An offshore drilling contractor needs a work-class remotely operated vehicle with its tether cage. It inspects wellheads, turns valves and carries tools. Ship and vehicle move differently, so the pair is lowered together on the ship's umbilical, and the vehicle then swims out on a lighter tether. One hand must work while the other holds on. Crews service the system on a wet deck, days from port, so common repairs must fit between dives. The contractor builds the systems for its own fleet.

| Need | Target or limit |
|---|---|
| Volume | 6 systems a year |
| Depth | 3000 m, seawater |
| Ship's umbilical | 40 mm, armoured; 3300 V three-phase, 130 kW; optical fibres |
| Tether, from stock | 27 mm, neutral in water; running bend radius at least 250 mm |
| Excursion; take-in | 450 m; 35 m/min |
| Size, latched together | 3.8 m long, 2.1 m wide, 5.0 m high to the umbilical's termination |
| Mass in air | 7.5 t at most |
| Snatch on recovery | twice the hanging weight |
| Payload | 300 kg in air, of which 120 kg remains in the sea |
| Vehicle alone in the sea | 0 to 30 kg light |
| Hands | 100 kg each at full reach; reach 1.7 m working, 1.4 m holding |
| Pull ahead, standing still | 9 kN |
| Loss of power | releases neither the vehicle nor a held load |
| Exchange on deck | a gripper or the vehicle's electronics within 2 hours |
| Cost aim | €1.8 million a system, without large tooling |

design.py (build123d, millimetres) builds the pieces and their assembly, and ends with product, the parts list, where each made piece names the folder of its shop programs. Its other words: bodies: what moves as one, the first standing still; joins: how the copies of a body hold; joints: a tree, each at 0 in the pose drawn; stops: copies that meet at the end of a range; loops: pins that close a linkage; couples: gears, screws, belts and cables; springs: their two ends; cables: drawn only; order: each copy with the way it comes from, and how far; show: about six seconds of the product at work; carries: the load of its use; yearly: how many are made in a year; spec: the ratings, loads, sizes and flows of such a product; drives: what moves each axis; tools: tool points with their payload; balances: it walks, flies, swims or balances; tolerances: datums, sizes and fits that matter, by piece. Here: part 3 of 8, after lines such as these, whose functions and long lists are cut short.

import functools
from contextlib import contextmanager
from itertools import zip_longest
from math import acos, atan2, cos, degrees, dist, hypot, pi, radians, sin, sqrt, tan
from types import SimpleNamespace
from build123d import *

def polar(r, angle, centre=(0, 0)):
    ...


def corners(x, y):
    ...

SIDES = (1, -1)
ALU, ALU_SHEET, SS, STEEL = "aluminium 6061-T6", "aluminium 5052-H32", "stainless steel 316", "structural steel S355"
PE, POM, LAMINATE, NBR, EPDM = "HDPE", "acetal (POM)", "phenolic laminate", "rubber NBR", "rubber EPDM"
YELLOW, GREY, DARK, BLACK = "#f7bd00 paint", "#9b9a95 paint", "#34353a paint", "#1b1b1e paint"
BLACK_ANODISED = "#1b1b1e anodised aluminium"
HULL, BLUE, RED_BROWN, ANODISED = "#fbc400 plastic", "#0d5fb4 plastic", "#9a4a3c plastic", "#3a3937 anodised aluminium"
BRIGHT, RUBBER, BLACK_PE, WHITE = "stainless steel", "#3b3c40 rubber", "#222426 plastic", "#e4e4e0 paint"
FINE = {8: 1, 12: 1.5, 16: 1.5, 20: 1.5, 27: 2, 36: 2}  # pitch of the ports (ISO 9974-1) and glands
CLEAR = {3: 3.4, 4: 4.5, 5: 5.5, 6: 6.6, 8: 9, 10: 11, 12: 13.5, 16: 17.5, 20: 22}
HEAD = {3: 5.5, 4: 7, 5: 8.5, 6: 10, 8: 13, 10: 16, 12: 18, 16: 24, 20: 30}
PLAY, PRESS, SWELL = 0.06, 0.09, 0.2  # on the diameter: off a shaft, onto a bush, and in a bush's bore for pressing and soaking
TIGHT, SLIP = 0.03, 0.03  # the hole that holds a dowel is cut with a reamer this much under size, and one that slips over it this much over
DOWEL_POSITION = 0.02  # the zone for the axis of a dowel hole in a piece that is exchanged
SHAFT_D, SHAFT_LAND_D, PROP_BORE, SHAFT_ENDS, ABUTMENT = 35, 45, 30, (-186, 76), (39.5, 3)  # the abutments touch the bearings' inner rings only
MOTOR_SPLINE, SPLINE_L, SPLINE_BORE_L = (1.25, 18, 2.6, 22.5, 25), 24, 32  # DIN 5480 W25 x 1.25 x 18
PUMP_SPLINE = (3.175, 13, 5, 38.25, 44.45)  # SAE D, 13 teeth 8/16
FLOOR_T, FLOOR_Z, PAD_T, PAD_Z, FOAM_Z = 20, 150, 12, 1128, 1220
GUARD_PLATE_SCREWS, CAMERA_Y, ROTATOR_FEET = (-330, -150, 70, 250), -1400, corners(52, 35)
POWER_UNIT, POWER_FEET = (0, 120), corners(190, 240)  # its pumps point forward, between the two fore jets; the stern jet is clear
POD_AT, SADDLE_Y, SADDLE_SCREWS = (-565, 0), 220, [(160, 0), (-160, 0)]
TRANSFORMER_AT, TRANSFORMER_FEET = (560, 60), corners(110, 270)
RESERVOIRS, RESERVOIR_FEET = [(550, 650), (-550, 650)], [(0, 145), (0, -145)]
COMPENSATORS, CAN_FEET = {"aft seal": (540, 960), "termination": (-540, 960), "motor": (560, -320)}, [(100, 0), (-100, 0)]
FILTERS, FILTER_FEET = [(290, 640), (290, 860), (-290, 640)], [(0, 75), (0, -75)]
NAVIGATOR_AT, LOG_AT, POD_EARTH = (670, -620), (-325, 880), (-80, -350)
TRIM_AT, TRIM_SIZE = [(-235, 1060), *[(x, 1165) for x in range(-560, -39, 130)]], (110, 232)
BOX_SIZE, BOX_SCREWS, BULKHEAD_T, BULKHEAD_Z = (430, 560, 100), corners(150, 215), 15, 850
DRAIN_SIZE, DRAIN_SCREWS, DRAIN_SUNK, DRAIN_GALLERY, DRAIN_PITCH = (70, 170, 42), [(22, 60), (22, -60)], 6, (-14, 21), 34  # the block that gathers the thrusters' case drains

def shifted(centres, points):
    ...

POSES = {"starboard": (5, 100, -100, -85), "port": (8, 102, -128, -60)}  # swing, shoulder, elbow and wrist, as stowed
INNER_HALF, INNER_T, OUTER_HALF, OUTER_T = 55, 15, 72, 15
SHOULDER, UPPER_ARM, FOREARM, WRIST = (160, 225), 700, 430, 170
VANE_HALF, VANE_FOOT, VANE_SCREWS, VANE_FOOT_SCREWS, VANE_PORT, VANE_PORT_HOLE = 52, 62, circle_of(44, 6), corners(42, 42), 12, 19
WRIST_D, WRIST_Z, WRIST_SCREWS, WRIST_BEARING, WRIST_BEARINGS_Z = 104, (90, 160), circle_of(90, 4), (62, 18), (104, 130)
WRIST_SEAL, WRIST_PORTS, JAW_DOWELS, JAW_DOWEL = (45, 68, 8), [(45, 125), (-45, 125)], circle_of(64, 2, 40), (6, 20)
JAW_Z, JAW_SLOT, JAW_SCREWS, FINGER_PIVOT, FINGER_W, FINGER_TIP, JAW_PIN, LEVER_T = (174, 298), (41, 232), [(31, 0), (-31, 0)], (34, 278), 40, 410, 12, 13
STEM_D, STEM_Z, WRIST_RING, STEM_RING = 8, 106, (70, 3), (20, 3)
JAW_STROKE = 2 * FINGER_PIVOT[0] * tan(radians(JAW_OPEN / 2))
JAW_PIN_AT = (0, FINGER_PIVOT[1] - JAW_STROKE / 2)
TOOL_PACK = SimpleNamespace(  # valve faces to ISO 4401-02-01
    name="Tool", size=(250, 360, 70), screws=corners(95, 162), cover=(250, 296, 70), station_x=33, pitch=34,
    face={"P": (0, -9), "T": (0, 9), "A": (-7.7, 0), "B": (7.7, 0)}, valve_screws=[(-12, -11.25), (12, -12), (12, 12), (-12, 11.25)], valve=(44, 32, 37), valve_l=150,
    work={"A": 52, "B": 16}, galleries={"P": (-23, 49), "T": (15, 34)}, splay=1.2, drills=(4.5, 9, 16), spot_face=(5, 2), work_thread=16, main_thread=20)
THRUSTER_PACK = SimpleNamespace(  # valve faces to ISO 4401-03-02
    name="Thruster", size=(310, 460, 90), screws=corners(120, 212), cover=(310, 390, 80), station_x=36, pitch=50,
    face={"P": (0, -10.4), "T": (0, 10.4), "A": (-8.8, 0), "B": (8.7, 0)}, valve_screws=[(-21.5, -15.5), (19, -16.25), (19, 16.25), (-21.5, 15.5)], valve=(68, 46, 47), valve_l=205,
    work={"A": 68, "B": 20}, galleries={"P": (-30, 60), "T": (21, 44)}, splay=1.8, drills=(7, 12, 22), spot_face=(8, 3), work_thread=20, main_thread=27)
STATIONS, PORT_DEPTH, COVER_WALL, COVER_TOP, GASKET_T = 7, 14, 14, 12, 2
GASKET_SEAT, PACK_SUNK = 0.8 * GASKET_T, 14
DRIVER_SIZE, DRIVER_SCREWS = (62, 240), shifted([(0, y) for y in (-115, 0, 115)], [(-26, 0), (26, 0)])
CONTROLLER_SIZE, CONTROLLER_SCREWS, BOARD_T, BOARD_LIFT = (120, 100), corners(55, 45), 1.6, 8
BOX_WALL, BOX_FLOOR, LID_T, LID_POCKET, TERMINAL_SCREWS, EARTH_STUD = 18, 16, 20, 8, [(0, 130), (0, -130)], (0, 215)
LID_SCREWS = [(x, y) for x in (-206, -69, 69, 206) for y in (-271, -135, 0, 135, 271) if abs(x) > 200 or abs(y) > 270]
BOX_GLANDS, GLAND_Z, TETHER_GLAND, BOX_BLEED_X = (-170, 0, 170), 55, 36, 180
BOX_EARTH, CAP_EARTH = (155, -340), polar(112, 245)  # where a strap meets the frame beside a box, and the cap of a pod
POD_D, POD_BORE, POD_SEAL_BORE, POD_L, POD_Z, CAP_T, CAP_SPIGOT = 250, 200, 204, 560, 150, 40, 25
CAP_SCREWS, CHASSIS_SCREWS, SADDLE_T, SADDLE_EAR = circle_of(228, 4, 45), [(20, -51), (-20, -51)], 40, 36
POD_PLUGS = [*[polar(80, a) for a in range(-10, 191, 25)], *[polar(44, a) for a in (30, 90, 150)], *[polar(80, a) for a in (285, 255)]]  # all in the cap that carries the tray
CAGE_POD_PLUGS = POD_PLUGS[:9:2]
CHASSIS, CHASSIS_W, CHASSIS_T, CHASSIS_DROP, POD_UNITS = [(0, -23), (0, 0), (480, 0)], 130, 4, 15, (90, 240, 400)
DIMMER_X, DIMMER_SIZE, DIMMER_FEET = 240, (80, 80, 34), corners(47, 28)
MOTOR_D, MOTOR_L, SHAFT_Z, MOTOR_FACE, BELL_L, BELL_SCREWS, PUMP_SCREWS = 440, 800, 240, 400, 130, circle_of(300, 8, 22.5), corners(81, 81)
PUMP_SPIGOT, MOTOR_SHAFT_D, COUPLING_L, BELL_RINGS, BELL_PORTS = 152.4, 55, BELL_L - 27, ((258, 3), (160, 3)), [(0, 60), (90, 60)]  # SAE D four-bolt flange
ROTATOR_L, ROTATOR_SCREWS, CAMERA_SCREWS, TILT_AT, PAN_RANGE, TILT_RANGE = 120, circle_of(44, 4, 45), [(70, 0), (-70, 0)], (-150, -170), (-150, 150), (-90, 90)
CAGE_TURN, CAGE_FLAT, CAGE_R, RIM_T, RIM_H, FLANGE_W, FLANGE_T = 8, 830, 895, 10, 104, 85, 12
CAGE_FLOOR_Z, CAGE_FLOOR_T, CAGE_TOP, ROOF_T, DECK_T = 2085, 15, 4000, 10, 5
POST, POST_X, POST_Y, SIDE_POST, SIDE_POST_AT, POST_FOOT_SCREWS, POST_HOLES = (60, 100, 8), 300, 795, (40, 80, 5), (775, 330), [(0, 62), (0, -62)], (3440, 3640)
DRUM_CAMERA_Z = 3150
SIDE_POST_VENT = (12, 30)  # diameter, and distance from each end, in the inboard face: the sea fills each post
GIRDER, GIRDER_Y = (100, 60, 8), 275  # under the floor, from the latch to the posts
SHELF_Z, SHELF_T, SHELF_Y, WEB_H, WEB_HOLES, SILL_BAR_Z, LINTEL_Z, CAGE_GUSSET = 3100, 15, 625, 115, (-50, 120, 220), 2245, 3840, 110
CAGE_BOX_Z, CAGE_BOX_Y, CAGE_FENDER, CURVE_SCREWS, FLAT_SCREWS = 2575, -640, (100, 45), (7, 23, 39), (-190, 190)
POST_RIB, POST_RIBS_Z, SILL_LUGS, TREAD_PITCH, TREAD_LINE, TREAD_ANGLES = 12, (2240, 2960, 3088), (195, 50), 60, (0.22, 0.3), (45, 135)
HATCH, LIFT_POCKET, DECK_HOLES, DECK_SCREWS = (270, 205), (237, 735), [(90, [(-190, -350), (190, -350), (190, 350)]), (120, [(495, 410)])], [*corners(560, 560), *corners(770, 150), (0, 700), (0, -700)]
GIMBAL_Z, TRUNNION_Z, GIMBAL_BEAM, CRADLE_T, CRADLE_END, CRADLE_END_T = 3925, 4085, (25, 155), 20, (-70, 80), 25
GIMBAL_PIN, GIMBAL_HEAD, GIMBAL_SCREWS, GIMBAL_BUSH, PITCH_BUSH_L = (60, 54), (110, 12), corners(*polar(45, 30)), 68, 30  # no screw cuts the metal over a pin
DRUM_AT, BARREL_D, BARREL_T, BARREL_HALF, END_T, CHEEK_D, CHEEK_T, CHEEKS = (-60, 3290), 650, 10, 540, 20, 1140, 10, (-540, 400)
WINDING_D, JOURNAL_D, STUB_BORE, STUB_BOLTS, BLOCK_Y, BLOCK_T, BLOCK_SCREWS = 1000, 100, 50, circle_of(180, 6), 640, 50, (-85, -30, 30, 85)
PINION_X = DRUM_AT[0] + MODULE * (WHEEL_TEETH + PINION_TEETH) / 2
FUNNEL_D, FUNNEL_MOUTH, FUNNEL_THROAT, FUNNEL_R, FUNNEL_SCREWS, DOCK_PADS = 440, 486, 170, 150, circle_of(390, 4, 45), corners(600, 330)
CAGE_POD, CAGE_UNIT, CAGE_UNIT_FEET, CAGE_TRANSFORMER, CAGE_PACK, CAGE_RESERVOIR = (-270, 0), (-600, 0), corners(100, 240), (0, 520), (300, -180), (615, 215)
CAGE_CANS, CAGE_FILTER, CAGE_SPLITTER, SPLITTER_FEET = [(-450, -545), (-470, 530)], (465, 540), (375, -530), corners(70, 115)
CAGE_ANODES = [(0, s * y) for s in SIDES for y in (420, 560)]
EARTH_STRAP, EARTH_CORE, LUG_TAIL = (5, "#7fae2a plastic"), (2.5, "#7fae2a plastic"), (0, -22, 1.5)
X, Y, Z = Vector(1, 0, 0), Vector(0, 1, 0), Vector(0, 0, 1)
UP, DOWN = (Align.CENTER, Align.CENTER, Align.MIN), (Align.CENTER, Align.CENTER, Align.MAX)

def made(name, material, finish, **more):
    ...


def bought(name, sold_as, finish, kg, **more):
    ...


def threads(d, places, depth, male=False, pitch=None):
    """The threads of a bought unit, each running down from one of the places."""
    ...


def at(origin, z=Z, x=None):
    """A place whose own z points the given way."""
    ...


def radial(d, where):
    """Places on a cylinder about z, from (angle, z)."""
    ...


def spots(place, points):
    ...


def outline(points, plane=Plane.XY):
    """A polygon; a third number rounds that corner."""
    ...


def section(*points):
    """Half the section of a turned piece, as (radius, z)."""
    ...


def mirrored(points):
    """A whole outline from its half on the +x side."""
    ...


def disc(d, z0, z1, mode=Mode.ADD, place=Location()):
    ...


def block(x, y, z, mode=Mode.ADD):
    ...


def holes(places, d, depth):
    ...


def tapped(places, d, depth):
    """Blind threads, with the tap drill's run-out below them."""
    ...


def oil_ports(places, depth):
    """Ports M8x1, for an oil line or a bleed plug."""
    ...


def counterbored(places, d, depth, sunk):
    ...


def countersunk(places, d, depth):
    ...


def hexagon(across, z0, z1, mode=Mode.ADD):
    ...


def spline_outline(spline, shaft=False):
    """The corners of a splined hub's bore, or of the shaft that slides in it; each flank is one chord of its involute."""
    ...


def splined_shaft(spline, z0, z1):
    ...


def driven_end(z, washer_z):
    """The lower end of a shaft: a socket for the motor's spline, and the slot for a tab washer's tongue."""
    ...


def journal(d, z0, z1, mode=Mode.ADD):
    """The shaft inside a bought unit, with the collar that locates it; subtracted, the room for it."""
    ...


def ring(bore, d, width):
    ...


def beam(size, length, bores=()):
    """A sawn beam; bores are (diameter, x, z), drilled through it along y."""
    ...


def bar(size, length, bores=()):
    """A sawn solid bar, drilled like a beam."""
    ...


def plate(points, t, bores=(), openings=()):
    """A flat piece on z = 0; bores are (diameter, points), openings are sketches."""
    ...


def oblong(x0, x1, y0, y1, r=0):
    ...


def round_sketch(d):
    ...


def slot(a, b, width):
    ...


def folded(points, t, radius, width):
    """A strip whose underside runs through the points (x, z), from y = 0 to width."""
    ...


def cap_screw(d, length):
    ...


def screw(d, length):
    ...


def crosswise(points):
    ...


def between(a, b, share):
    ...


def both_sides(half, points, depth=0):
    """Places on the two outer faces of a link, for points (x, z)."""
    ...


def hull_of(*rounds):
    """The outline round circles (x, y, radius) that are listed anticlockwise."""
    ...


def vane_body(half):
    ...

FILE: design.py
@made("Knuckle", ALU, ANODISED)
def make_knuckle():
    """The grabber's fixed wrist; its axis of fixing is y."""
    with BuildPart() as p:
        vane_body(INNER_HALF)
        tapped([Rot(0, POSES["port"][3], 0) * seat for seat in both_sides(INNER_HALF, VANE_SCREWS)], 8, 18)
    return p.part


@made("Wrist yoke", ALU, ANODISED)
def make_wrist_yoke():
    outer, root = INNER_HALF + INNER_T, VANE_FOOT + 16
    with BuildPart() as p:
        extrude(outline([(VANE_FOOT, -outer, 10), (WRIST + 40, -outer), (WRIST + 40, -INNER_HALF), (root, -INNER_HALF, 6.4), (root, INNER_HALF, 6.4), (WRIST + 40, INNER_HALF), (WRIST + 40, outer), (VANE_FOOT, outer, 10)], Plane.XZ), VANE_HALF, both=True)
        extrude(outline([(0, -VANE_HALF), (WRIST + 40, -VANE_HALF, 45), (WRIST + 40, VANE_HALF, 45), (0, VANE_HALF)]), outer, both=True, mode=Mode.INTERSECT)
        holes(spots(at((VANE_FOOT, 0, 0), -X), VANE_FOOT_SCREWS), CLEAR[8], 16)
        counterbored([at((WRIST + x, y, s * outer), Z * s) for s in SIDES for x, y in VANE_SCREWS], 8, INNER_T, 8)
        holes([at((WRIST, 0, s * outer), Z * s) for s in SIDES], VANE_PORT_HOLE, INNER_T)
    return p.part


def face_groove(seal, z):
    """For an O-ring of 3 mm cord, squeezed by a fifth."""
    disc(seal[0] + 7.6, z, z + 2.4, Mode.SUBTRACT)
    disc(seal[0] - 0.8, z, z + 2.4)


WRIST_MOTOR = "hydraulic gerotor motor 63 cc, 205 N m at 207 bar, splined shaft DIN 5480 W25, with spring-applied brake on a shuttle valve, high-pressure shaft seal, resolver and two rotary oil passages for the jaw"


@bought("Wrist motor case", WRIST_MOTOR, ANODISED, 3.8, threads=threads(6, spots(Pos(0, 0, WRIST_Z[0]), WRIST_SCREWS), 14))
def make_wrist_motor_case():
    with BuildPart() as p:
        extrude(outline(oblong(-VANE_HALF, VANE_HALF, -VANE_HALF, VANE_HALF, 8)), 12)
        disc(WRIST_D - 2, 0, WRIST_Z[0])
        face_groove(WRIST_RING, WRIST_Z[0] - 2.4)
        disc(WRIST_BEARING[0] - 0.1, 0, WRIST_Z[0] + 2)
        journal(30, 40, WRIST_Z[0] + 2, Mode.SUBTRACT)
        holes(spots(Pos(0, 0, 12), VANE_FOOT_SCREWS), CLEAR[8], 12)
        holes(spots(Pos(0, 0, WRIST_Z[0]), WRIST_SCREWS), 6, 14)
    return p.part


@bought("Wrist motor shaft", WRIST_MOTOR, "steel", 0.25)
def make_wrist_motor_shaft():
    with BuildPart() as p:
        journal(30, 40, WRIST_Z[0] + 2.5)
        splined_shaft(MOTOR_SPLINE, WRIST_Z[0], WRIST_Z[0] + 25)
        disc(STEM_D + 0.05, STEM_Z - 1, WRIST_Z[0] + 25, Mode.SUBTRACT)
    return p.part


@made("Wrist housing", ALU, ANODISED)
def make_wrist_housing():
    (z0, z1), r, seat, rib = WRIST_Z, WRIST_D / 2, WRIST_BEARING[0] / 2, (WRIST_BEARINGS_Z[0] + WRIST_BEARING[1], WRIST_BEARINGS_Z[1])
    seal = WRIST_SEAL[1] / 2
    with BuildPart() as p:
        revolve(section((seat + 0.5, z0), (r, z0), (r, z1 - 1), (r - 1, z1), (seal + 0.5, z1), (seal, z1 - 1), (seal, z1 - 9), (seat + 0.5, z1 - 9), (seat, z1 - 10),
                        (seat, rib[1]), (27, rib[1]), (27, rib[0]), (seat, rib[0]), (seat, z0 + 1)), Axis.Z)
        oil_ports(radial(WRIST_D, WRIST_PORTS), r - 20)
        holes(spots(Pos(0, 0, z1), WRIST_SCREWS), CLEAR[6], z1 - z0)
    return p.part


SPINDLE_Z = WRIST_Z[0] + 3


@made("Wrist spindle", SS, BRIGHT)
def make_wrist_spindle():
    r, shoulder = SHAFT_D / 2, WRIST_BEARINGS_Z[1] + WRIST_BEARING[1]
    with BuildPart() as p:
        revolve(section((STEM_D / 2 + 1, SPINDLE_Z), (r - 1, SPINDLE_Z), (r, SPINDLE_Z + 1), (r, shoulder), (22, shoulder), (22.5, shoulder + 1.5), (22.5, JAW_Z[0] - 12), (39, JAW_Z[0] - 12), (39, JAW_Z[0]), (STEM_D / 2 + 1, JAW_Z[0])), Axis.Z)
        driven_end(SPINDLE_Z, WRIST_BEARINGS_Z[0])
        holes(spots(Pos(0, 0, JAW_Z[0]), JAW_SCREWS), 8, 12)
        holes(spots(Pos(0, 0, JAW_Z[0]), JAW_DOWELS), JAW_DOWEL[0] - TIGHT, 12)
    return p.part


# Faced at assembly to set the two taper bearings, so that their collar can be torqued solid
make_cone_spacer = made("Cone spacer", SS, BRIGHT)(lambda: ring(SHAFT_D + 0.1, 44, WRIST_BEARINGS_Z[1] - WRIST_BEARINGS_Z[0] - WRIST_BEARING[1]))


@made("Jaw body", ALU, ANODISED)
def make_jaw_body():
    z0, z1 = JAW_Z
    with BuildPart() as p:
        extrude(outline(oblong(-50, 50, -36, 36, 12), Plane.XY.offset(z0)), z1 - z0)
        block((-50, 50), (-JAW_SLOT[0] / 2, JAW_SLOT[0] / 2), (JAW_SLOT[1], z1), Mode.SUBTRACT)
        disc(44.2, z0, z0 + 50, Mode.SUBTRACT)
        disc(26, z0, z1 - 60, Mode.SUBTRACT)
        holes(spots(Pos(0, 0, JAW_SLOT[1]), JAW_SCREWS), CLEAR[8], z1 - z0)
        holes(spots(Pos(0, 0, z0 + 13), JAW_DOWELS), JAW_DOWEL[0] + SLIP, 13)
        holes(spots(Pos(0, 0, z0 + 15), JAW_DOWELS), JAW_DOWEL[0] - 0.25, 15)
        holes([at((s * FINGER_PIVOT[0], 36, FINGER_PIVOT[1]), Y) for s in SIDES], JAW_PIN - TIGHT, 72)
        holes([at((0, 36, JAW_PIN_AT[1]), Y)], JAW_PIN + 2, 72)
    return p.part


JAW_CYLINDER = "hydraulic cartridge cylinder 38/16 x 18, 207 bar, with pilot-operated check valves, fed through a stem with two passages"


@bought("Jaw cylinder case", JAW_CYLINDER, "steel", 0.25)
def make_jaw_cylinder_case():
    with BuildPart() as p:
        disc(44, JAW_Z[0], JAW_Z[0] + 50)
        face_groove(STEM_RING, JAW_Z[0])
        disc(STEM_D, STEM_Z, JAW_Z[0])
        disc(38, JAW_Z[0] + 8, JAW_Z[0] + 18 + JAW_STROKE, Mode.SUBTRACT)
        disc(16.1, JAW_Z[0] + 8, JAW_Z[0] + 50, Mode.SUBTRACT)
    return p.part


@bought("Jaw cylinder rod", JAW_CYLINDER, "chrome", 0.22)
def make_jaw_cylinder_rod():
    with BuildPart() as p:
        disc(37.9, JAW_Z[0] + 8, JAW_Z[0] + 18)
        disc(16, JAW_Z[0] + 8, JAW_PIN_AT[1] - 17)
        block((-10, 10), (-6, 6), (JAW_PIN_AT[1] - 19, JAW_PIN_AT[1] + 11))
        holes([at((0, 6, JAW_PIN_AT[1]), Y)], JAW_PIN - TIGHT, 12)
    return p.part


@made("Finger", SS, "#4a4a46 stainless steel")
def make_finger():
    x, z = FINGER_PIVOT
    with BuildPart() as p:
        disc(32, 0, FINGER_W, place=Pos(x, z))
        extrude(outline([(x - 16, z), (x + 16, z), (x + 16, z + 45, 60), (28, FINGER_TIP - 25, 40), (12, FINGER_TIP, 5), (0.2, FINGER_TIP), (0.2, FINGER_TIP - 48), (x - 16, z + 57, 20)]), FINGER_W)
        with BuildSketch():
            add(hull_of((*JAW_PIN_AT, 12.5), (x, z, 16)))
            add(outline(oblong(x - 16, x, z, z + 30)))
            fillet(vertices().sort_by_distance((x - 16, z + 10, 0))[0], 10.5)
        extrude(amount=LEVER_T)
        extrude(slot(between((*JAW_PIN_AT, 0), (x, z, 0), -0.01)[:2], between((*JAW_PIN_AT, 0), (x, z, 0), 0.08)[:2], JAW_PIN + 0.15), LEVER_T, mode=Mode.SUBTRACT)
        holes([Pos(x, z, FINGER_W)], JAW_PIN + 0.1, FINGER_W)
    return p.part


def dowel_positions(z, way):
    """The face between spindle and jaw is the datum of their dowel holes; way leads into the piece."""
    return {"datums": [[0, 30, z]], "features": [{"at": [x, y, z + way * JAW_DOWEL[1] / 4], "position": DOWEL_POSITION} for x, y in JAW_DOWELS]}


# A turret's plates are screwed to its hub, whose dowel holes are then drilled and reamed through theirs: they stay a set.
# Jaws are exchanged at sea, so the two holes of each jaw and spindle are reamed on the mill in one set-up, to position
TOLERANCES = {"together": [["Turret hub", "Left turret plate"], ["Turret hub", "Right turret plate"]],
              "Wrist spindle": dowel_positions(JAW_Z[0], -1), "Jaw body": dowel_positions(JAW_Z[0], 1)}


# ---- Hydraulics

def valve_seats(pack):
    return [Pos(pack.station_x, pack.pitch * (k - STATIONS // 2), pack.size[2]) for k in range(STATIONS)]


def work_ports(pack, lines="AB"):
    return [at((pack.size[0] / 2, seat.position.Y, pack.size[2] - pack.work[line]), X) for seat in valve_seats(pack) for line in lines]


def gallery_ends(pack):
    return [at((pack.station_x + x, s * pack.size[1] / 2, pack.size[2] - depth), Y * s) for s in SIDES for x, depth in pack.galleries.values()]


def slants(pack):
    """The slanted drillings from the valve faces to the P and the T gallery, as (mouths, distance to the gallery's axis)."""
    ways = {line: Vector(x, pack.face[line][1] * (pack.splay - 1), -depth) for line, (x, depth) in pack.galleries.items()}
    return [([seat * at(pack.face[line], -way) for seat in valve_seats(pack)], way.length) for line, way in ways.items()]


def spot_faces(pack):
    """Each slanted drill starts on a spot face that is square to it, and that lies within the valve's O-ring."""
    return [(mouths, *pack.spot_face) for mouths, _ in slants(pack)]


def oil_ways(pack):
    """A manifold's drillings, as (places, diameter, depth). Each of the four holes in a valve face meets its own port or gallery, and no other."""
    face, work, gallery = pack.drills
    ways = [(gallery_ends(pack), gallery, pack.size[1] / 2 + 5)]
    for line, depth in pack.work.items():
        ways.append((work_ports(pack, line), work, pack.size[0] / 2 - pack.station_x - pack.face[line][0] + face / 2))
        ways.append(([seat * Pos(*pack.face[line]) for seat in valve_seats(pack)], face, depth))
    return ways + [(mouths, face, length - gallery / 2 + 4) for mouths, length in slants(pack)]


def port_threads(pack):
    return [(work_ports(pack), pack.work_thread), (gallery_ends(pack), pack.main_thread)]


def cover_screws(pack):
    """Those along the sides stand midway between two stations, clear of the ports."""
    x, y = ((size - COVER_WALL) / 2 for size in pack.cover[:2])
    return [*corners(x, y - 9), *corners(x, 1.5 * pack.pitch), (0, y), (0, -y)]


def driver_x(pack):
    return COVER_WALL + 2 + (DRIVER_SIZE[0] - pack.size[0]) / 2


def manifold_blank(pack):
    w, length, h = pack.size
    with BuildPart() as p:
        extrude(outline(oblong(-w / 2, w / 2, -length / 2, length / 2, 4)), h)
        counterbored(spots(Pos(0, 0, h), pack.screws), 10, h, PACK_SUNK)
        tapped(spots(Pos(0, 0, h), cover_screws(pack)), 6, 16)
        tapped([place for seat in valve_seats(pack) for place in spots(seat, pack.valve_screws)], 5, 10)
        tapped(spots(Pos(driver_x(pack), 0, h), DRIVER_SCREWS), 3, 7)
    return p.part


def drilled(blank, ways, threaded, faced=()):
    """A manifold with its spot faces, its drillings and its threaded ports."""
    with BuildPart() as p:
        add(blank)
        for where, d, depth in faced:
            holes([place * Pos(0, 0, depth) for place in where], d, 2 * depth)
        for where, d, depth in ways:
            holes(where, d, depth)
        for where, d in threaded:
            holes(where, d, PORT_DEPTH)
            holes(where, d - FINE[d], PORT_DEPTH + 2 * FINE[d])
            with Locations(*[place * Pos(0, 0, -PORT_DEPTH - 2 * FINE[d]) for place in where]):
                Cone(0, (d - FINE[d]) / 2, 0.3 * (d - FINE[d]), align=DOWN, mode=Mode.SUBTRACT)
    return p.part


def rim(size, wall, r):
    """The outside of a box's wall, and its inside."""
    return [outline(oblong(d - size[0] / 2, size[0] / 2 - d, d - size[1] / 2, size[1] / 2 - d, r)) for d in (0, wall)]


def cover_plugs(pack):
    """Over the driver board: its supply, the oil line and its sensors."""
    return [Pos(driver_x(pack), y, pack.cover[2]) for y in (70, 0, -70)]


def cover_bleed(pack):
    return Pos(COVER_WALL + 6 - pack.cover[0] / 2, pack.cover[1] / 2 - COVER_WALL - 20, pack.cover[2])


def valve_cover(pack):
    (outer, inner), h = rim(pack.cover, COVER_WALL, 11), pack.cover[2]
    with BuildPart() as p:
        extrude(outer, h)
        extrude(inner, h - COVER_TOP, mode=Mode.SUBTRACT)
        holes(spots(Pos(0, 0, h), cover_screws(pack)), CLEAR[6], h)
        holes(cover_plugs(pack), 16, COVER_TOP)
        holes([cover_bleed(pack)], 8, COVER_TOP)
    return p.part


def gasket(size, wall, screws):
    outer, inner = rim(size, wall, 11)
    return plate(outer, GASKET_T, [(CLEAR[6], screws)], [inner])


def pack_pieces(pack):
    pack.make_manifold = made(f"{pack.name} manifold", ALU, ANODISED)(lambda: drilled(manifold_blank(pack), oil_ways(pack), port_threads(pack), spot_faces(pack)))
    pack.make_cover = made(f"{pack.name} valve cover", ALU, "#1f3440 anodised aluminium")(lambda: valve_cover(pack))
    pack.make_gasket = made(f"{pack.name} cover gasket", NBR, "black rubber")(lambda: gasket(pack.cover, COVER_WALL, cover_screws(pack)))
    return pack.make_manifold, pack.make_cover, pack.make_gasket


make_tool_manifold, make_tool_valve_cover, make_tool_cover_gasket = pack_pieces(TOOL_PACK)
make_thruster_manifold, make_thruster_valve_cover, make_thruster_cover_gasket = pack_pieces(THRUSTER_PACK)
make_box_gasket = made("Box gasket", NBR, "black rubber")(lambda: gasket(BOX_SIZE, BOX_WALL, LID_SCREWS))


DRAIN_OUTLET = at((DRAIN_GALLERY[0], -DRAIN_SIZE[1] / 2, DRAIN_GALLERY[1]), -Y)
DRAIN_INLETS = [at((-DRAIN_SIZE[0] / 2, y, DRAIN_GALLERY[1]), -X) if k % 2 else Pos(DRAIN_GALLERY[0], y, DRAIN_SIZE[2]) for k in range(STATIONS) for y in [DRAIN_PITCH * (3.5 - k) / 2]]

DRAIN_WAYS, DRAIN_THREADS = [([DRAIN_OUTLET], 14, DRAIN_SIZE[1] - 14)], [([DRAIN_OUTLET], 20), (DRAIN_INLETS, 16)]


def drain_blank():
    w, length, h = DRAIN_SIZE
    with BuildPart() as p:
        extrude(outline(oblong(-w / 2, w / 2, -length / 2, length / 2, 4)), h)
        counterbored(spots(Pos(0, 0, h), DRAIN_SCREWS), 10, h, DRAIN_SUNK)
    return p.part


@made("Drain manifold", ALU, ANODISED)
def make_drain_manifold():
    """The seven thrusters' case drains meet in its gallery, which goes to the reservoir past valves and filter."""
    return drilled(drain_blank(), DRAIN_WAYS, DRAIN_THREADS)


def valve(name, sold_as, kg, pack=TOOL_PACK, coils=SIDES):
    def build():
        h = pack.valve[2]
        with BuildPart() as p:
            Box(*pack.valve, align=UP)
            for s in coils:
                disc(pack.valve[1] - 2, 0, pack.valve_l / 2, place=at((0, 0, h / 2), X * s))
            for place in screws:
                disc(5, -8, 0, place=place)
        return p.part
    screws = spots(Location(), pack.valve_screws)
    return bought(name, sold_as + ", with its four M5 fasteners", "steel", kg, threads=threads(5, screws, 8, male=True))(build)


# With the spool centred both work lines drain, so that spring brakes set and pilot-operated checks shut
SPOOL = "proportional 4/3 valve ISO 4401-{}, P shut and A and B open to tank at centre, {} L/min, 315 bar, two wet coils 24 V {} A"
make_thruster_valve = valve("Thruster valve", SPOOL.format("03", 60, 0.8), 1.9, THRUSTER_PACK)
make_drum_valve = valve("Drum valve", SPOOL.format("02", 16, 0.5), 0.65)
make_small_valve = valve("Small valve", SPOOL.format("02", 8, 0.5), 0.65)
make_fine_valve = valve("Fine valve", SPOOL.format("02", 2.5, 0.5), 0.65)
make_latch_valve = valve("Latch valve", "3/2 valve ISO 4401-02, A open to tank when off, 315 bar, wet coil 24 V 0.5 A", 0.5, coils=[1])
make_blanking_plate = valve("Blanking plate", "blanking plate ISO 4401-02 with four O-rings, all ports shut, 315 bar", 0.35, coils=[])


def fitting(name, sold_as, finish, d, across, body, length, neck=0):
    """A screw-in fitting: a hexagon, and a round body behind it; a neck brings the hexagon out through a wall."""
    def build():
        with BuildPart() as p:
            disc(d, -11, 0)
            if neck:
                disc(d + 5, 0, neck)
            hexagon(across, neck, neck + 8)
            if length > neck + 8:
                disc(body, neck + 8, length)
        return p.part
    make = bought(name, sold_as, finish, (d * d * 11 + body * body * length) * 4e-6, threads=threads(d, [Location()], 11, True, FINE[d]))(build)
    make.out = length
    return make


HOSE_ENDS = {d: fitting(f"Hose end M{d}", f"hose end M{d}x{FINE[d]}, stainless, with bonded seal", BRIGHT, d, *sizes) for d, sizes in {16: (22, 18, 26), 20: (25, 24, 30), 27: (32, 30, 36)}.items()}
PORT_PLUGS = {d: fitting(f"Port plug M{d}", f"blanking plug M{d}x{FINE[d]}, stainless, with bonded seal", BRIGHT, d, across, d + 3, 8) for d, across in {16: 22, 20: 25}.items()}
make_long_hose_end = fitting("Long hose end", "hose end M12x1.5 with long stud adaptor, stainless, with bonded seal, 400 bar", BRIGHT, VANE_PORT, 19, 14, 39, neck=17)
make_oil_nipple = fitting("Oil nipple", "tube fitting M8x1 taper, stainless, for 8 mm tube", BRIGHT, 8, 13, 11, 20)
make_bleed_plug = fitting("Bleed plug", "bleed plug M8x1 taper, stainless", BRIGHT, 8, 13, 13, 8)
make_connector = fitting("Connector", "keyed wet-mate bulkhead connector M16x1.5 with its plug, 12 ways, 10 A", "black rubber", 16, 22, 24, 55)
make_fibre_connector = fitting("Fibre connector", "keyed optical bulkhead connector M16x1.5 with its plug, 4 single-mode fibres, 450 bar", BRIGHT, 16, 22, 24, 55)
make_fibre_penetrator = fitting("Fibre penetrator", "keyed optical bulkhead connector M16x1.5 with long neck and its plug, 4 single-mode fibres, 450 bar", BRIGHT, 16, 24, 24, 55, neck=20)
make_penetrator = fitting("Penetrator", "oil-hose penetrator M20x1.5 for 3.3 kV cores and fibres", BRIGHT, 20, 46, 44, 45)
make_cable_gland = fitting("Cable gland", "subsea cable gland M36x2 for 20 to 28 mm cable, stainless", BRIGHT, TETHER_GLAND, 46, 44, 45)
make_sealing_screw = bought("Sealing screw", "socket head sealing screw M10, 30 long, with an O-ring under its head, A4", BRIGHT, 0.03, threads=threads(10, [Location()], 30, male=True))(lambda: cap_screw(10, 30))
make_earth_lug = bought("Earth lug", "toothed ring terminal M6 for 6 mm2, tinned copper, which bites through paint and anodising", "steel", 0.004)(lambda: plate(slot((0, 0), LUG_TAIL[:2], 12), LUG_TAIL[2], [(6.4, [(0, 0)])]))
make_bonding_screw = bought("Bonding screw", "socket head screw M8, 50 long, A4, serrated under its head to bite through anodising", BRIGHT, 0.025, threads=threads(8, [Location()], 50, male=True))(lambda: cap_screw(8, 50))
make_bonding_screw.length = 50


def bare_board(size, screws):
    return plate(oblong(-size[0] / 2, size[0] / 2, -size[1] / 2, size[1] / 2, 3), BOARD_T, [(3.2, screws)])


make_driver_board = made("Driver board", "FR4", "#1d6b3a plastic")(lambda: bare_board(DRIVER_SIZE, DRIVER_SCREWS))
make_controller_board = made("Controller board", "FR4", "#1d6b3a plastic")(lambda: bare_board(CONTROLLER_SIZE, CONTROLLER_SCREWS))


@bought("Board support", "screw-in locking board support M3 x 8, nylon, for a 3.2 hole in a 1.6 board", "white plastic", 0.001, material="PA6", threads=threads(3, [Location()], 4, male=True))
def make_board_support():
    barb = BOARD_LIFT + BOARD_T
    with BuildPart() as p:
        revolve(section((0, -4), (1.5, -4), (1.5, barb), (1.95, barb), (1, barb + 3), (0, barb + 3)), Axis.Z)
        hexagon(5.5, 0, BOARD_LIFT)
        block((-0.6, 0.6), (-4, 4), (3, barb + 3), Mode.SUBTRACT)
    return p.part


def footed(feet, d, t, margin=20):
    """The base plate of a bought unit, round its screws."""
    xs, ys = zip(*feet)
    add(plate(oblong(min(xs) - margin, max(xs) + margin, min(ys) - margin, max(ys) + margin, margin / 2), t, [(CLEAR[d], feet)]))


def can(name, sold_as, finish, kg, feet, screw_d, d, height, head=0, below=0):
    """An upright round unit on a base plate; head is the diameter of its top part."""
    def build():
        with BuildPart() as p:
            footed(feet, screw_d, 12, 18)
            revolve(section((0, -below), *[(d / 2 - 10, -below), (d / 2 - 10, 0)] * bool(below), (d / 2, 0), (d / 2, 0.7 * height), ((head or d - 8) / 2, 0.7 * height), ((head or d - 8) / 2, height - 5), ((head or d - 8) / 2 - 5, height), (0, height)), Axis.Z)
        return p.part
    make = bought(name, sold_as, finish, kg)(build)
    make.feet, make.foot, make.screw, make.head, make.height = feet, 12, screw(screw_d, 25), head or d, height
    return make


make_reservoir = can("Reservoir", "spring-loaded oil reservoir 14 L with level sensor, filled", DARK, 42, RESERVOIR_FEET, 12, 250, 480, 220)
make_compensator = can("Compensator", "rolling-diaphragm compensator 2.7 L, 0.5 bar, with level rod, filled", BLACK, 9, CAN_FEET, 10, 160, 380, 110)
make_filter = can("Filter", "pressure filter 10 micron, 250 L/min, 350 bar, with relief valve", DARK, 17, FILTER_FEET, 10, 120, 340, 100)
make_navigator = can("Navigator", "fibre-optic inertial navigator with depth gauge, 3000 m, 24 V 20 W", "#8c8f93 paint", 15, CAN_FEET, 10, 170, 290)
make_doppler_log = can("Doppler log", "Doppler velocity log 600 kHz, 3000 m, 24 V 10 W", "#2c3e66 paint", 9, CAN_FEET, 10, 160, 170, below=55)


def brick(name, sold_as, finish, kg, feet, screw_d, size, foot=12, screw_l=25, frame=0):
    """A square unit on a base plate; frame is the height of the screwed rim round its lid."""
    def build():
        with BuildPart() as p:
            extrude(outline(oblong(-size[0] / 2, size[0] / 2, -size[1] / 2, size[1] / 2, min(size) / 8)), size[2])
            footed(feet, screw_d, foot, 1.5 * screw_d)
            if frame:
                for edge, mode in zip(rim(size, 22, min(size) / 8), (Mode.ADD, Mode.SUBTRACT)):
                    extrude(Pos(0, 0, size[2]) * edge, frame, mode=mode)
                x, y = size[0] / 2 - 13, size[1] / 2 - 13
                for head in spots(Pos(0, 0, size[2] + frame), [*corners(x - 3, y - 3), (x, 0), (-x, 0), (0, y), (0, -y)]):
                    disc(HEAD[6], 0, 4, place=head)
        return p.part
    make = bought(name, sold_as, finish, kg)(build)
    make.feet, make.foot, make.screw, make.height = feet, foot, screw(screw_d, screw_l), size[2]
    return make


make_transformer = brick("Transformer", "oil-filled transformer 3300 V to 120 V, 5 kVA, with fuses and its own compensator", DARK, 115, TRANSFORMER_FEET, 12, (220, 480, 380))
make_terminal_block = brick("Terminal block", "terminal block 3.3 kV 40 A, 12 ways, with fibre splice tray", "#c8b98a plastic", 1.6, TERMINAL_SCREWS, 6, (110, 230, 55), 8, 16)
POD_UNIT_FEET = corners(52, 62)
make_power_supply = brick("Power supply", "power supply 120 V AC to 24 V DC, 25 A, with input fuse, current limit and insulation monitor", "aluminium", 1.1, POD_UNIT_FEET, 4, (110, 110, 60), 4, 8)
make_multiplexer = brick("Multiplexer", "fibre multiplexer, 8 video and 10 serial channels, 24 V 15 W", BLACK, 0.6, POD_UNIT_FEET, 4, (110, 110, 45), 4, 8)
make_lamp_dimmer = brick("Lamp dimmer", "lamp dimmer 120 V AC, two switched channels of 300 W, each with a 2.5 A fuse, RS-485", "aluminium", 0.3, DIMMER_FEET, 4, DIMMER_SIZE, 4.5, 8)


@bought("Trim weight", "lead trim weight 25 kg, cast round a stainless stud M16 with a locking patch, coated", "#55575c paint", 25, threads=threads(16, [Location()], FLOOR_T, male=True))
def make_trim_weight():
    with BuildPart() as p:
        disc(TRIM_SIZE[0], 0, TRIM_SIZE[1])
        disc(16, -FLOOR_T, 0)
    return p.part


@bought("Anode", "zinc disc anode 2.5 kg, 110 x 40, on a stud M12", "zinc steel", 2.5, threads=threads(12, [Location()], CAGE_FLOOR_T, male=True))
def make_anode():
    with BuildPart() as p:
        revolve(section((0, -CAGE_FLOOR_T), (6, -CAGE_FLOOR_T), (6, 0), (55, 0), (50, 40), (0, 40)), Axis.Z)
    return p.part


@bought("Button anode", "zinc button anode 50 x 20 on a stud M8", "zinc steel", 0.28, threads=threads(8, [Location()], 12, male=True))
def make_button_anode():
    with BuildPart() as p:
        revolve(section((0, -12), (4, -12), (4, 0), (25, 0), (22, 20), (0, 20)), Axis.Z)
    return p.part


MAIN_MOTOR = "oil-filled induction motor 112 kW, 3300 V 26 A, four poles"
MOTOR_FEET = [at((x, -SHAFT_Z + 30, y - MOTOR_FACE), Y) for x, y in POWER_FEET]


@bought("Main motor case", MAIN_MOTOR, DARK, 400, threads=threads(16, spots(Location(), BELL_SCREWS), 32))
def make_main_motor_case():
    r = MOTOR_D / 2
    with BuildPart() as p:
        revolve(section((0, 5), (124.95, 5), (124.95, 0), (r, 0), (r, -50), (r - 15, -50), (r - 15, 50 - MOTOR_L), (r, 50 - MOTOR_L), (r, 12 - MOTOR_L), (r - 12, -MOTOR_L), (0, -MOTOR_L)), Axis.Z)
        for z in {seat.position.Z for seat in MOTOR_FEET}:
            extrude(outline(mirrored([(225, -SHAFT_Z), (225, 30 - SHAFT_Z), (150, 30 - SHAFT_Z), (150, -100)]), Plane.XY.offset(z)), 40, both=True)
        holes(MOTOR_FEET, CLEAR[16], 30)
        holes(spots(Location(), BELL_SCREWS), 16, 32)
        face_groove(BELL_RINGS[0], -2.4)
        journal(60, -300, 5, Mode.SUBTRACT)
        block((-90, 90), (r - 40, r + 60), (-700, -500))
    return p.part


@bought("Main motor shaft", MAIN_MOTOR, "steel", 7.5)
def make_main_motor_shaft():
    with BuildPart() as p:
        journal(60, -300, 12)
        disc(MOTOR_SHAFT_D - 0.03, 12, 60)
        block((0, MOTOR_SHAFT_D / 2 + 4), (-7.98, 7.98), (12, 60))  # its key, DIN 6885 16 x 10
    return p.part


@bought("Coupling", "flexible curved-tooth gear coupling 2000 N m, steel, one hub bored 55 with keyway, the other splined SAE D 13 teeth 8/16", "steel", 6)
def make_coupling():
    middle = COUPLING_L / 2
    with BuildPart() as p:
        disc(88, 0, COUPLING_L)
        disc(130, middle - 35, middle + 35)
        disc(MOTOR_SHAFT_D, 0, middle, Mode.SUBTRACT)
        block((0, MOTOR_SHAFT_D / 2 + 4.3), (-8, 8), (0, middle), Mode.SUBTRACT)
        extrude(outline(spline_outline(PUMP_SPLINE)), COUPLING_L, mode=Mode.SUBTRACT)
    return p.part


@made("Bell housing", ALU, ANODISED)
def make_bell_housing():
    with BuildPart() as p:
        revolve(section((125, 0), (170, 0), (170, 25), (135, 25), (135, BELL_L - 2), (133, BELL_L), (PUMP_SPIGOT / 2, BELL_L), (PUMP_SPIGOT / 2, BELL_L - 30), (95, BELL_L - 45), (95, 40), (125, 8)), Axis.Z)
        holes(spots(Pos(0, 0, 25), BELL_SCREWS), CLEAR[16], 25)
        tapped(spots(Pos(0, 0, BELL_L), PUMP_SCREWS), 20, 40)
        oil_ports(radial(270, BELL_PORTS), 45)  # the coupling runs in compensated oil
    return p.part


PUMP = "tandem axial piston pump 140 cc at 257 bar and 45 cc at 207 bar, pressure compensated and limited to 100 kW, each section with its case drain, SAE D splined shaft"


@bought("Pump case", PUMP, BLACK, 98)
def make_pump_case():
    with BuildPart() as p:
        disc(PUMP_SPIGOT - PLAY, -12, 0)
        for half, z0, z1, r in ((105, 0, 25, 24), (72, 25, 125, 55), (120, 125, 335, 45), (85, 335, 530, 35)):
            extrude(outline(oblong(-half, half, -half, half, r), Plane.XY.offset(z0)), z1 - z0)
        holes(spots(Pos(0, 0, 25), PUMP_SCREWS), CLEAR[20], 25)
        face_groove(BELL_RINGS[1], 0)
        with Locations(Rot(180, 0, 0)):
            journal(50, -150, 12, Mode.SUBTRACT)
    return p.part


@bought("Pump shaft", PUMP, "steel", 3.2)
def make_pump_shaft():
    with BuildPart() as p:
        with Locations(Rot(180, 0, 0)):
            journal(50, -150, 14)
        splined_shaft(PUMP_SPLINE, -62, -14)
    return p.part


# ---- Electrics

def box_glands():
    return [at((s * BOX_SIZE[0] / 2, y, GLAND_Z), X * s) for s in SIDES for y in BOX_GLANDS]


BOX_BLEED = at((BOX_BLEED_X, BOX_SIZE[1] / 2, GLAND_Z), Y)  # in the corner that is uppermost in the vehicle and in the cage


def box_earths(size, frame_at):
    """The seats of a box's earth lugs: on the lid, about the lid's own origin; on the end wall; and on the frame."""
    x, end = frame_at[0], -size[1] / 2
    return Pos(x, end + 14, LID_T) * Rot(0, 0, -90), at((x, end, GLAND_Z), -Y, X), Pos(*frame_at) * Rot(0, 0, 90)


@made("Junction box", ALU, "#2a2022 anodised aluminium")
def make_junction_box():
    outer, inner = rim(BOX_SIZE, BOX_WALL, 11)
    with BuildPart() as p:
        extrude(outer, BOX_SIZE[2])
        extrude(Pos(0, 0, BOX_FLOOR) * inner, BOX_SIZE[2], mode=Mode.SUBTRACT)
        holes(spots(Pos(0, 0, BOX_FLOOR), BOX_SCREWS), CLEAR[10], BOX_FLOOR)
        tapped(spots(Pos(0, 0, BOX_FLOOR), [*TERMINAL_SCREWS, EARTH_STUD]), 6, 10)
        tapped(spots(Pos(0, 0, BOX_SIZE[2]), LID_SCREWS), 6, 16)
        holes(box_glands()[:-1], 20, BOX_WALL)
        holes(box_glands()[-1:], TETHER_GLAND, BOX_WALL)
        holes([BOX_BLEED], 8, BOX_WALL)
        tapped(box_earths(BOX_SIZE, BOX_EARTH)[1:2], 6, 10)
    return p.part


@made("Box lid", ALU, "#2a2022 anodised aluminium")
def make_box_lid():
    with BuildPart() as p:
        add(plate(rim(BOX_SIZE, BOX_WALL, 11)[0], LID_T, [(CLEAR[6], LID_SCREWS)]))
        for x, y in shifted([(-144, 0), (-48, 0), (48, 0), (144, 0)], [(0, 128), (0, -128)]):
            extrude(outline(oblong(x - 42, x + 42, y - 122, y + 122, 11), Plane.XY.offset(LID_T)), -LID_POCKET, mode=Mode.SUBTRACT)
        tapped(box_earths(BOX_SIZE, BOX_EARTH)[:1], 6, 10)
    return p.part


@made("Pod tube", ALU, ANODISED)
def make_pod_tube():
    end, r, seal = POD_L / 2, POD_BORE / 2, POD_SEAL_BORE / 2
    half = [(POD_D / 2, end), (seal + 1, end), (seal, end - 3), (seal, end - 30), (r, end - 32)]
    with BuildPart() as p:
        revolve(section(*half, *[(x, -z) for x, z in half[::-1]]), Axis.Z)
        tapped([*spots(Pos(0, 0, end), CAP_SCREWS), *spots(at((0, 0, -end), -Z), CAP_SCREWS)], 8, 22)
    return p.part


def pod_cap(plugs):
    r = POD_SEAL_BORE / 2 - 0.05
    with BuildPart() as p:
        revolve(section((0, -CAP_SPIGOT), (r - 1, -CAP_SPIGOT), (r, 1 - CAP_SPIGOT), (r, -16.5), (98, -16.5), (98, -10.5), (r, -10.5), (r, 0), (POD_D / 2, 0), (POD_D / 2, CAP_T - 3), (POD_D / 2 - 3, CAP_T), (0, CAP_T)), Axis.Z)
        counterbored(spots(Pos(0, 0, CAP_T), CAP_SCREWS), 8, CAP_T, 9)
        tapped([Pos(0, 0, CAP_T)], 8, 14)
        if plugs:
            holes(spots(Pos(0, 0, CAP_T), plugs), 16, 14)
            holes(spots(Pos(0, 0, CAP_T), plugs), 16 - FINE[16], CAP_T + CAP_SPIGOT)
            tapped([Pos(*CAP_EARTH, CAP_T)], 6, 10)
            tapped(spots(at((0, 0, -CAP_SPIGOT), -Z), [(x, -y) for x, y in CHASSIS_SCREWS]), 6, 14)
    return p.part


make_pod_cap = made("Pod cap", ALU, ANODISED)(lambda: pod_cap(POD_PLUGS))
make_cage_pod_cap = made("Cage pod cap", ALU, ANODISED)(lambda: pod_cap(CAGE_POD_PLUGS))
make_blank_pod_cap = made("Blank pod cap", ALU, ANODISED)(lambda: pod_cap([]))


def on_chassis(k):
    """The place of one of the three units on the tray."""
    return Pos(POD_UNITS[k], CHASSIS_W / 2, CHASSIS_T) * Rot(0, 0, 90)


DIMMER_SEAT = at((DIMMER_X, CHASSIS_W / 2, 0), -Z)


@made("Pod chassis", ALU_SHEET, "aluminium")
def make_pod_chassis():
    with BuildPart() as p:
        add(folded(CHASSIS, CHASSIS_T, 4, CHASSIS_W))
        holes([at((0, CHASSIS_W / 2 + x, -CHASSIS_DROP), X) for x, _ in CHASSIS_SCREWS], CLEAR[6], CHASSIS_T)
        holes([*spots(on_chassis(0), POD_UNIT_FEET), *spots(on_chassis(1), POD_UNIT_FEET), *spots(DIMMER_SEAT, DIMMER_FEET)], 4, CHASSIS_T)
        holes(spots(on_chassis(2), CONTROLLER_SCREWS), 3, CHASSIS_T)
    return p.part


def saddle(top, low):
    """Half of a pod clamp; the pod's axis is at the origin, and the two halves stay a little apart."""
    with BuildPart() as p:
        add(plate([(-178, -1), (-178, -top), *low, (178, -top), (178, -1)], SADDLE_T, openings=[round_sketch(POD_D)]))
        holes([at((x, -1, SADDLE_T / 2), Y) for x, _ in SADDLE_SCREWS], CLEAR[12], top)
    return p.part


make_saddle = made("Saddle", PE, "#e4e4e0 plastic")(lambda: saddle(POD_Z, []))
make_saddle_cap = made("Saddle cap", PE, "#e4e4e0 plastic")(lambda: saddle(SADDLE_EAR, mirrored([(-138, -SADDLE_EAR, 11), (-138, -85, 40), (-70, -POD_Z, 40)])))


ROTATOR = "subsea rotary actuator 40 N m, 24 V 2 A, with worm gear and resolver"


@bought("Rotator case", ROTATOR, BLACK, 2.4)
def make_rotator_case():
    with BuildPart() as p:
        footed(ROTATOR_FEET, 8, 12, 12)
        disc(90, 0, ROTATOR_L - 14)
        journal(30, 50, ROTATOR_L - 14, Mode.SUBTRACT)
    return p.part


@bought("Rotator flange", ROTATOR, "steel", 0.55, threads=threads(6, spots(Pos(0, 0, ROTATOR_L), ROTATOR_SCREWS), 13))
def make_rotator_flange():
    with BuildPart() as p:
        journal(30, 50, ROTATOR_L)
        disc(60, ROTATOR_L - 13, ROTATOR_L)
        holes(spots(Pos(0, 0, ROTATOR_L), ROTATOR_SCREWS), 6, 13)
    return p.part


PAN_BRACKET = [(TILT_AT[0], TILT_AT[1] - 55), (TILT_AT[0], -8), (45, -8)]
TILT_FACE = at((TILT_AT[0], 0, TILT_AT[1]), X)


@made("Pan bracket", ALU_SHEET, BLACK_ANODISED)
def make_pan_bracket():
    with BuildPart() as p:
        add(folded(PAN_BRACKET, 8, 12, 130))
        holes(spots(Pos(0, 65), ROTATOR_SCREWS), CLEAR[6], 8)
        holes(spots(Pos(0, 65) * TILT_FACE, ROTATOR_FEET), 8, 8)
    return p.part


@made("Tilt plate", ALU, BLACK_ANODISED)
def make_tilt_plate():
    with BuildPart() as p:
        add(plate(oblong(-85, 85, -32, 32, 15), 8, [(CLEAR[8], CAMERA_SCREWS)]))
        countersunk(spots(Pos(0, 0, 8), ROTATOR_SCREWS), 6, 8)
    return p.part


@bought("Camera", "subsea HD zoom camera, 3000 m, 24 V 10 W", "#26282c paint", 3.4, threads=threads(8, spots(Rot(180, 0, 0), CAMERA_SCREWS), 14))
def make_camera():
    with BuildPart() as p:
        block((-85, 85), (-20, 20), (0, 20))
        disc(90, -105, 85, place=at((0, 0, 56), X))
        disc(104, 85, 110, place=at((0, 0, 56), X))
        holes([at((110, 0, 56), X)], 76, 5)
        holes(spots(Rot(180, 0, 0), CAMERA_SCREWS), 8, 14)
    return p.part


# ---- Tether cage

ARC_START = degrees(acos(CAGE_FLAT / CAGE_R))
ARC, FLAT_HALF, POST_GAP = 90 - 2 * ARC_START, sqrt(CAGE_R ** 2 - CAGE_FLAT ** 2), POST_X - POST[0] / 2
FLANGE_Z = (CAGE_FLOOR_Z + RIM_H, CAGE_TOP - RIM_H - FLANGE_T)


def cage_plan(inset=0, posts=False):
    """Four flats on a circle; posts adds the ledges under the main posts."""
    with BuildSketch() as sketch:
        Circle(CAGE_R - inset)
        Rectangle(2 * (CAGE_FLAT - inset), 2 * (CAGE_FLAT - inset), mode=Mode.INTERSECT)
        if posts:
            with Locations(*corners(POST_X, POST_Y)):
                RectangleRounded(*POST[:2], 1.5 * POST[2])
    return sketch.sketch


def cage_floor_threads():
    return {12: shifted([(CAGE_POD[0], s * SADDLE_Y) for s in SIDES], SADDLE_SCREWS) + shifted([CAGE_UNIT], CAGE_UNIT_FEET) + shifted([CAGE_TRANSFORMER], crosswise(TRANSFORMER_FEET)) + shifted([CAGE_RESERVOIR], RESERVOIR_FEET) + DOCK_PADS + CAGE_ANODES,
            10: shifted([CAGE_PACK], TOOL_PACK.screws) + shifted(CAGE_CANS, CAN_FEET) + shifted([CAGE_FILTER], FILTER_FEET) + shifted([CAGE_SPLITTER], SPLITTER_FEET),
            6: shifted([CAGE_POD], [POD_EARTH])}


@made("Cage floor", STEEL, YELLOW)
def make_cage_floor():
    drains = [(s * x, y) for s in SIDES for x, y in ((690, -400), (690, 480), (730, 0), (200, -400), (130, 730), (130, -730))]
    return plate(cage_plan(posts=True), CAGE_FLOOR_T, [*cage_floor_threads().items(), (CLEAR[12], FUNNEL_SCREWS), (180, [(0, 0)]), (70, drains)])


make_long_girder = made("Long girder", STEEL, BLACK)(lambda: beam(GIRDER, 2 * POST_Y))
make_cross_girder = made("Cross girder", STEEL, BLACK)(lambda: beam(GIRDER, 2 * POST_X - GIRDER[0], [(12, 0, 40)]))
make_main_post = made("Main post", STEEL, YELLOW)(lambda: beam(POST, CAGE_TOP - CAGE_FLOOR_Z, [(12, 0, z) for z in (30, 80, CAGE_TOP - CAGE_FLOOR_Z - 80, CAGE_TOP - CAGE_FLOOR_Z - 30)]))
SIDE_POST_Z = (FLANGE_Z[0] + FLANGE_T + 8, FLANGE_Z[1] - 8)
make_post_foot = made("Post foot", STEEL, YELLOW)(lambda: plate(oblong(-22, 22, -78, 78, 15), 8, [(CLEAR[12], POST_FOOT_SCREWS)]))


@made("Side post", STEEL, YELLOW)
def make_side_post():
    """Its feet shut both ends, so it floods and drains through a hole beside each."""
    (depth, width, wall), (vent, inset), length = SIDE_POST, SIDE_POST_VENT, SIDE_POST_Z[1] - SIDE_POST_Z[0]
    with BuildPart() as p:
        add(beam((width, depth, wall), length, [(CLEAR[8], 0, z - SIDE_POST_Z[0]) for z in (DRUM_CAMERA_Z, *POST_HOLES)]))
        holes([at((0, depth / 2, z), Y) for z in (inset, length - inset)], vent, wall)
    return p.part


def curve_seats(r):
    return [at((*polar(r, a), RIM_H / 2), (*polar(1, a), 0)) for a in CURVE_SCREWS]


@made("Corner rim", STEEL, YELLOW)
def make_corner_rim():
    with BuildPart() as p:
        revolve(section(*oblong(CAGE_R - RIM_T, CAGE_R, 0, RIM_H)), Axis.Z, ARC)
        holes(curve_seats(CAGE_R + 1), 10, RIM_T + 2)
    return p.part


def flat_rim(half):
    return plate(oblong(-half, half, 0, RIM_H), RIM_T, [(10, [(x, RIM_H / 2) for x in FLAT_SCREWS])])


make_side_rim = made("Side rim", STEEL, YELLOW)(lambda: flat_rim(round(FLAT_HALF * (1 - RIM_T / CAGE_FLAT) - 0.05, 1)))
make_end_rim = made("End rim", STEEL, YELLOW)(lambda: flat_rim(POST_GAP))


@made("Rim flange", STEEL, YELLOW)
def make_rim_flange():
    with BuildSketch() as band:
        add(cage_plan())
        add(cage_plan(FLANGE_W), mode=Mode.SUBTRACT)
        add(outline(oblong(POST_X + POST[0] / 2, CAGE_R, -CAGE_R, CAGE_R)), mode=Mode.INTERSECT)
    return plate(band.sketch, FLANGE_T, [(12, shifted([SIDE_POST_AT, (SIDE_POST_AT[0], -SIDE_POST_AT[1])], POST_FOOT_SCREWS))])


@made("Bearing shelf", STEEL, YELLOW)
def make_bearing_shelf():
    y = BLOCK_Y + BLOCK_T / 2
    return plate(oblong(-POST_GAP, POST_GAP, SHELF_Y, POST_Y + POST[1] / 2 - 12), SHELF_T, [(CLEAR[16], [(DRUM_AT[0] + x, y) for x in BLOCK_SCREWS] + [(PINION_X + x, BLOCK_Y - 5 + BLOCK_T / 2) for x in (-35, 35)])])


make_shelf_web = made("Shelf web", STEEL, YELLOW)(lambda: plate(oblong(-POST_GAP, POST_GAP, 0, WEB_H), 10, [(60, [(x, WEB_H / 2) for x in WEB_HOLES])]))
make_ledge = made("Ledge", STEEL, YELLOW)(lambda: plate(oblong(-POST_GAP, POST_GAP, -38, 38), 10))
make_lintel_web = made("Lintel web", STEEL, YELLOW)(lambda: plate(oblong(-POST_GAP, POST_GAP, 0, CAGE_TOP - LINTEL_Z), 10))
make_lintel_rib = made("Lintel rib", STEEL, YELLOW)(lambda: plate(oblong(0, 60, 0, CAGE_TOP - RIM_H - LINTEL_Z), 8))
make_post_rib = made("Post rib", STEEL, YELLOW)(lambda: plate(oblong(0, POST_RIB, -38, 38), 10))
make_shelf_lug = made("Shelf lug", STEEL, YELLOW)(lambda: plate([(0, 0), (80, 0), (80, 100, 70), (0, 100)], 10, [(14, [(30, 40)])]))
make_sill_block = made("Sill block", STEEL, YELLOW)(lambda: plate(oblong(-30, 30, 0, 34), 20))
make_post_toe = made("Post toe", STEEL, YELLOW)(lambda: plate([(0, 0), (60, 0), (60, 35, 25), (0, 35)], 10, [(12, [(28, 17)])]))
make_sill_lug = made("Sill lug", STEEL, YELLOW)(lambda: plate([(-18, 0), (18, 0), (18, 28, 15), (-18, 28, 15)], 10))


@made("Cage gusset", STEEL, YELLOW)
def make_cage_gusset():
    with BuildSketch() as quarter:
        Circle(CAGE_GUSSET)
        add(outline(oblong(0, CAGE_GUSSET, -CAGE_GUSSET, 0)), mode=Mode.INTERSECT)
    return plate(quarter.sketch, 10, [(22, [(48, -42)])])


make_sill_bar = made("Sill bar", STEEL, YELLOW)(lambda: beam((SIDE_POST[1], SIDE_POST[0], SIDE_POST[2]), 2 * POST_GAP, [(10, 0, 40)]))


@made("Box carrier", STEEL, BLACK)
def make_box_carrier():
    return plate(oblong(-190, 190, CAGE_FLOOR_Z - CAGE_BOX_Z, BOX_SIZE[1] / 2), 12, [(10, BOX_SCREWS), (6, [BOX_EARTH])], [outline(oblong(-110, 110, -170, 170, 30)), outline(oblong(-120, 120, -440, -280, 30))])


GUARD_SCREWS, ROOF_BEAM_HALF, ROOF_BEAM_Z = (-400, -60, 280), POST_Y - POST[1] / 2, CAGE_TOP - POST[1] / 2

@made("Roof beam", STEEL, YELLOW)
def make_roof_beam():
    """Solid, for it carries the whole system between the gimbal and the posts."""
    with BuildPart() as p:
        add(bar((POST[1], POST[0]), 2 * ROOF_BEAM_HALF))
        tapped([at((0, POST[0] / 2, ROOF_BEAM_HALF + y), Y) for y in GUARD_SCREWS], 8, 14)
    return p.part


@made("Gimbal beam", STEEL, YELLOW)
def make_gimbal_beam():
    """The pin's seat is bored in line with the other beam's, after welding."""
    (t, depth), top = GIMBAL_BEAM, CAGE_TOP - GIMBAL_Z
    return plate(oblong(-POST_GAP, POST_GAP, top - depth, top), t, [(GIMBAL_PIN[0], [(0, 0)]), (10, GIMBAL_SCREWS)])


def hatch(more=0):
    return outline(oblong(-HATCH[0] - more, HATCH[0] + more, -HATCH[1] - more, HATCH[1] + more, 20))


@made("Cage roof", STEEL, YELLOW)
def make_cage_roof():
    pockets = [outline(oblong(x - 45, x + 45, y - 45, y + 45, 15)) for x, y in corners(LIFT_POCKET[0] - 20, LIFT_POCKET[1] - 25)]
    vents = [outline(oblong(x0, x1, y0, y1, 30)) for s in SIDES for x0, x1, y0, y1 in ((-100, 100, s * 370 - 115, s * 370 + 115), (s * 420 - 85, s * 420 + 85, -230, 230))]
    return plate(cage_plan(posts=True), ROOF_T, [(6, DECK_SCREWS), *DECK_HOLES], [hatch(), *pockets, *vents])


def tread_lines(angles=TREAD_ANGLES):
    count = int(CAGE_R / TREAD_PITCH + 0.5)
    return [[polar(s * CAGE_R, angle, polar((k + 0.5) * TREAD_PITCH, angle + 90)) for s in SIDES] for angle in angles for k in range(-count, count)]
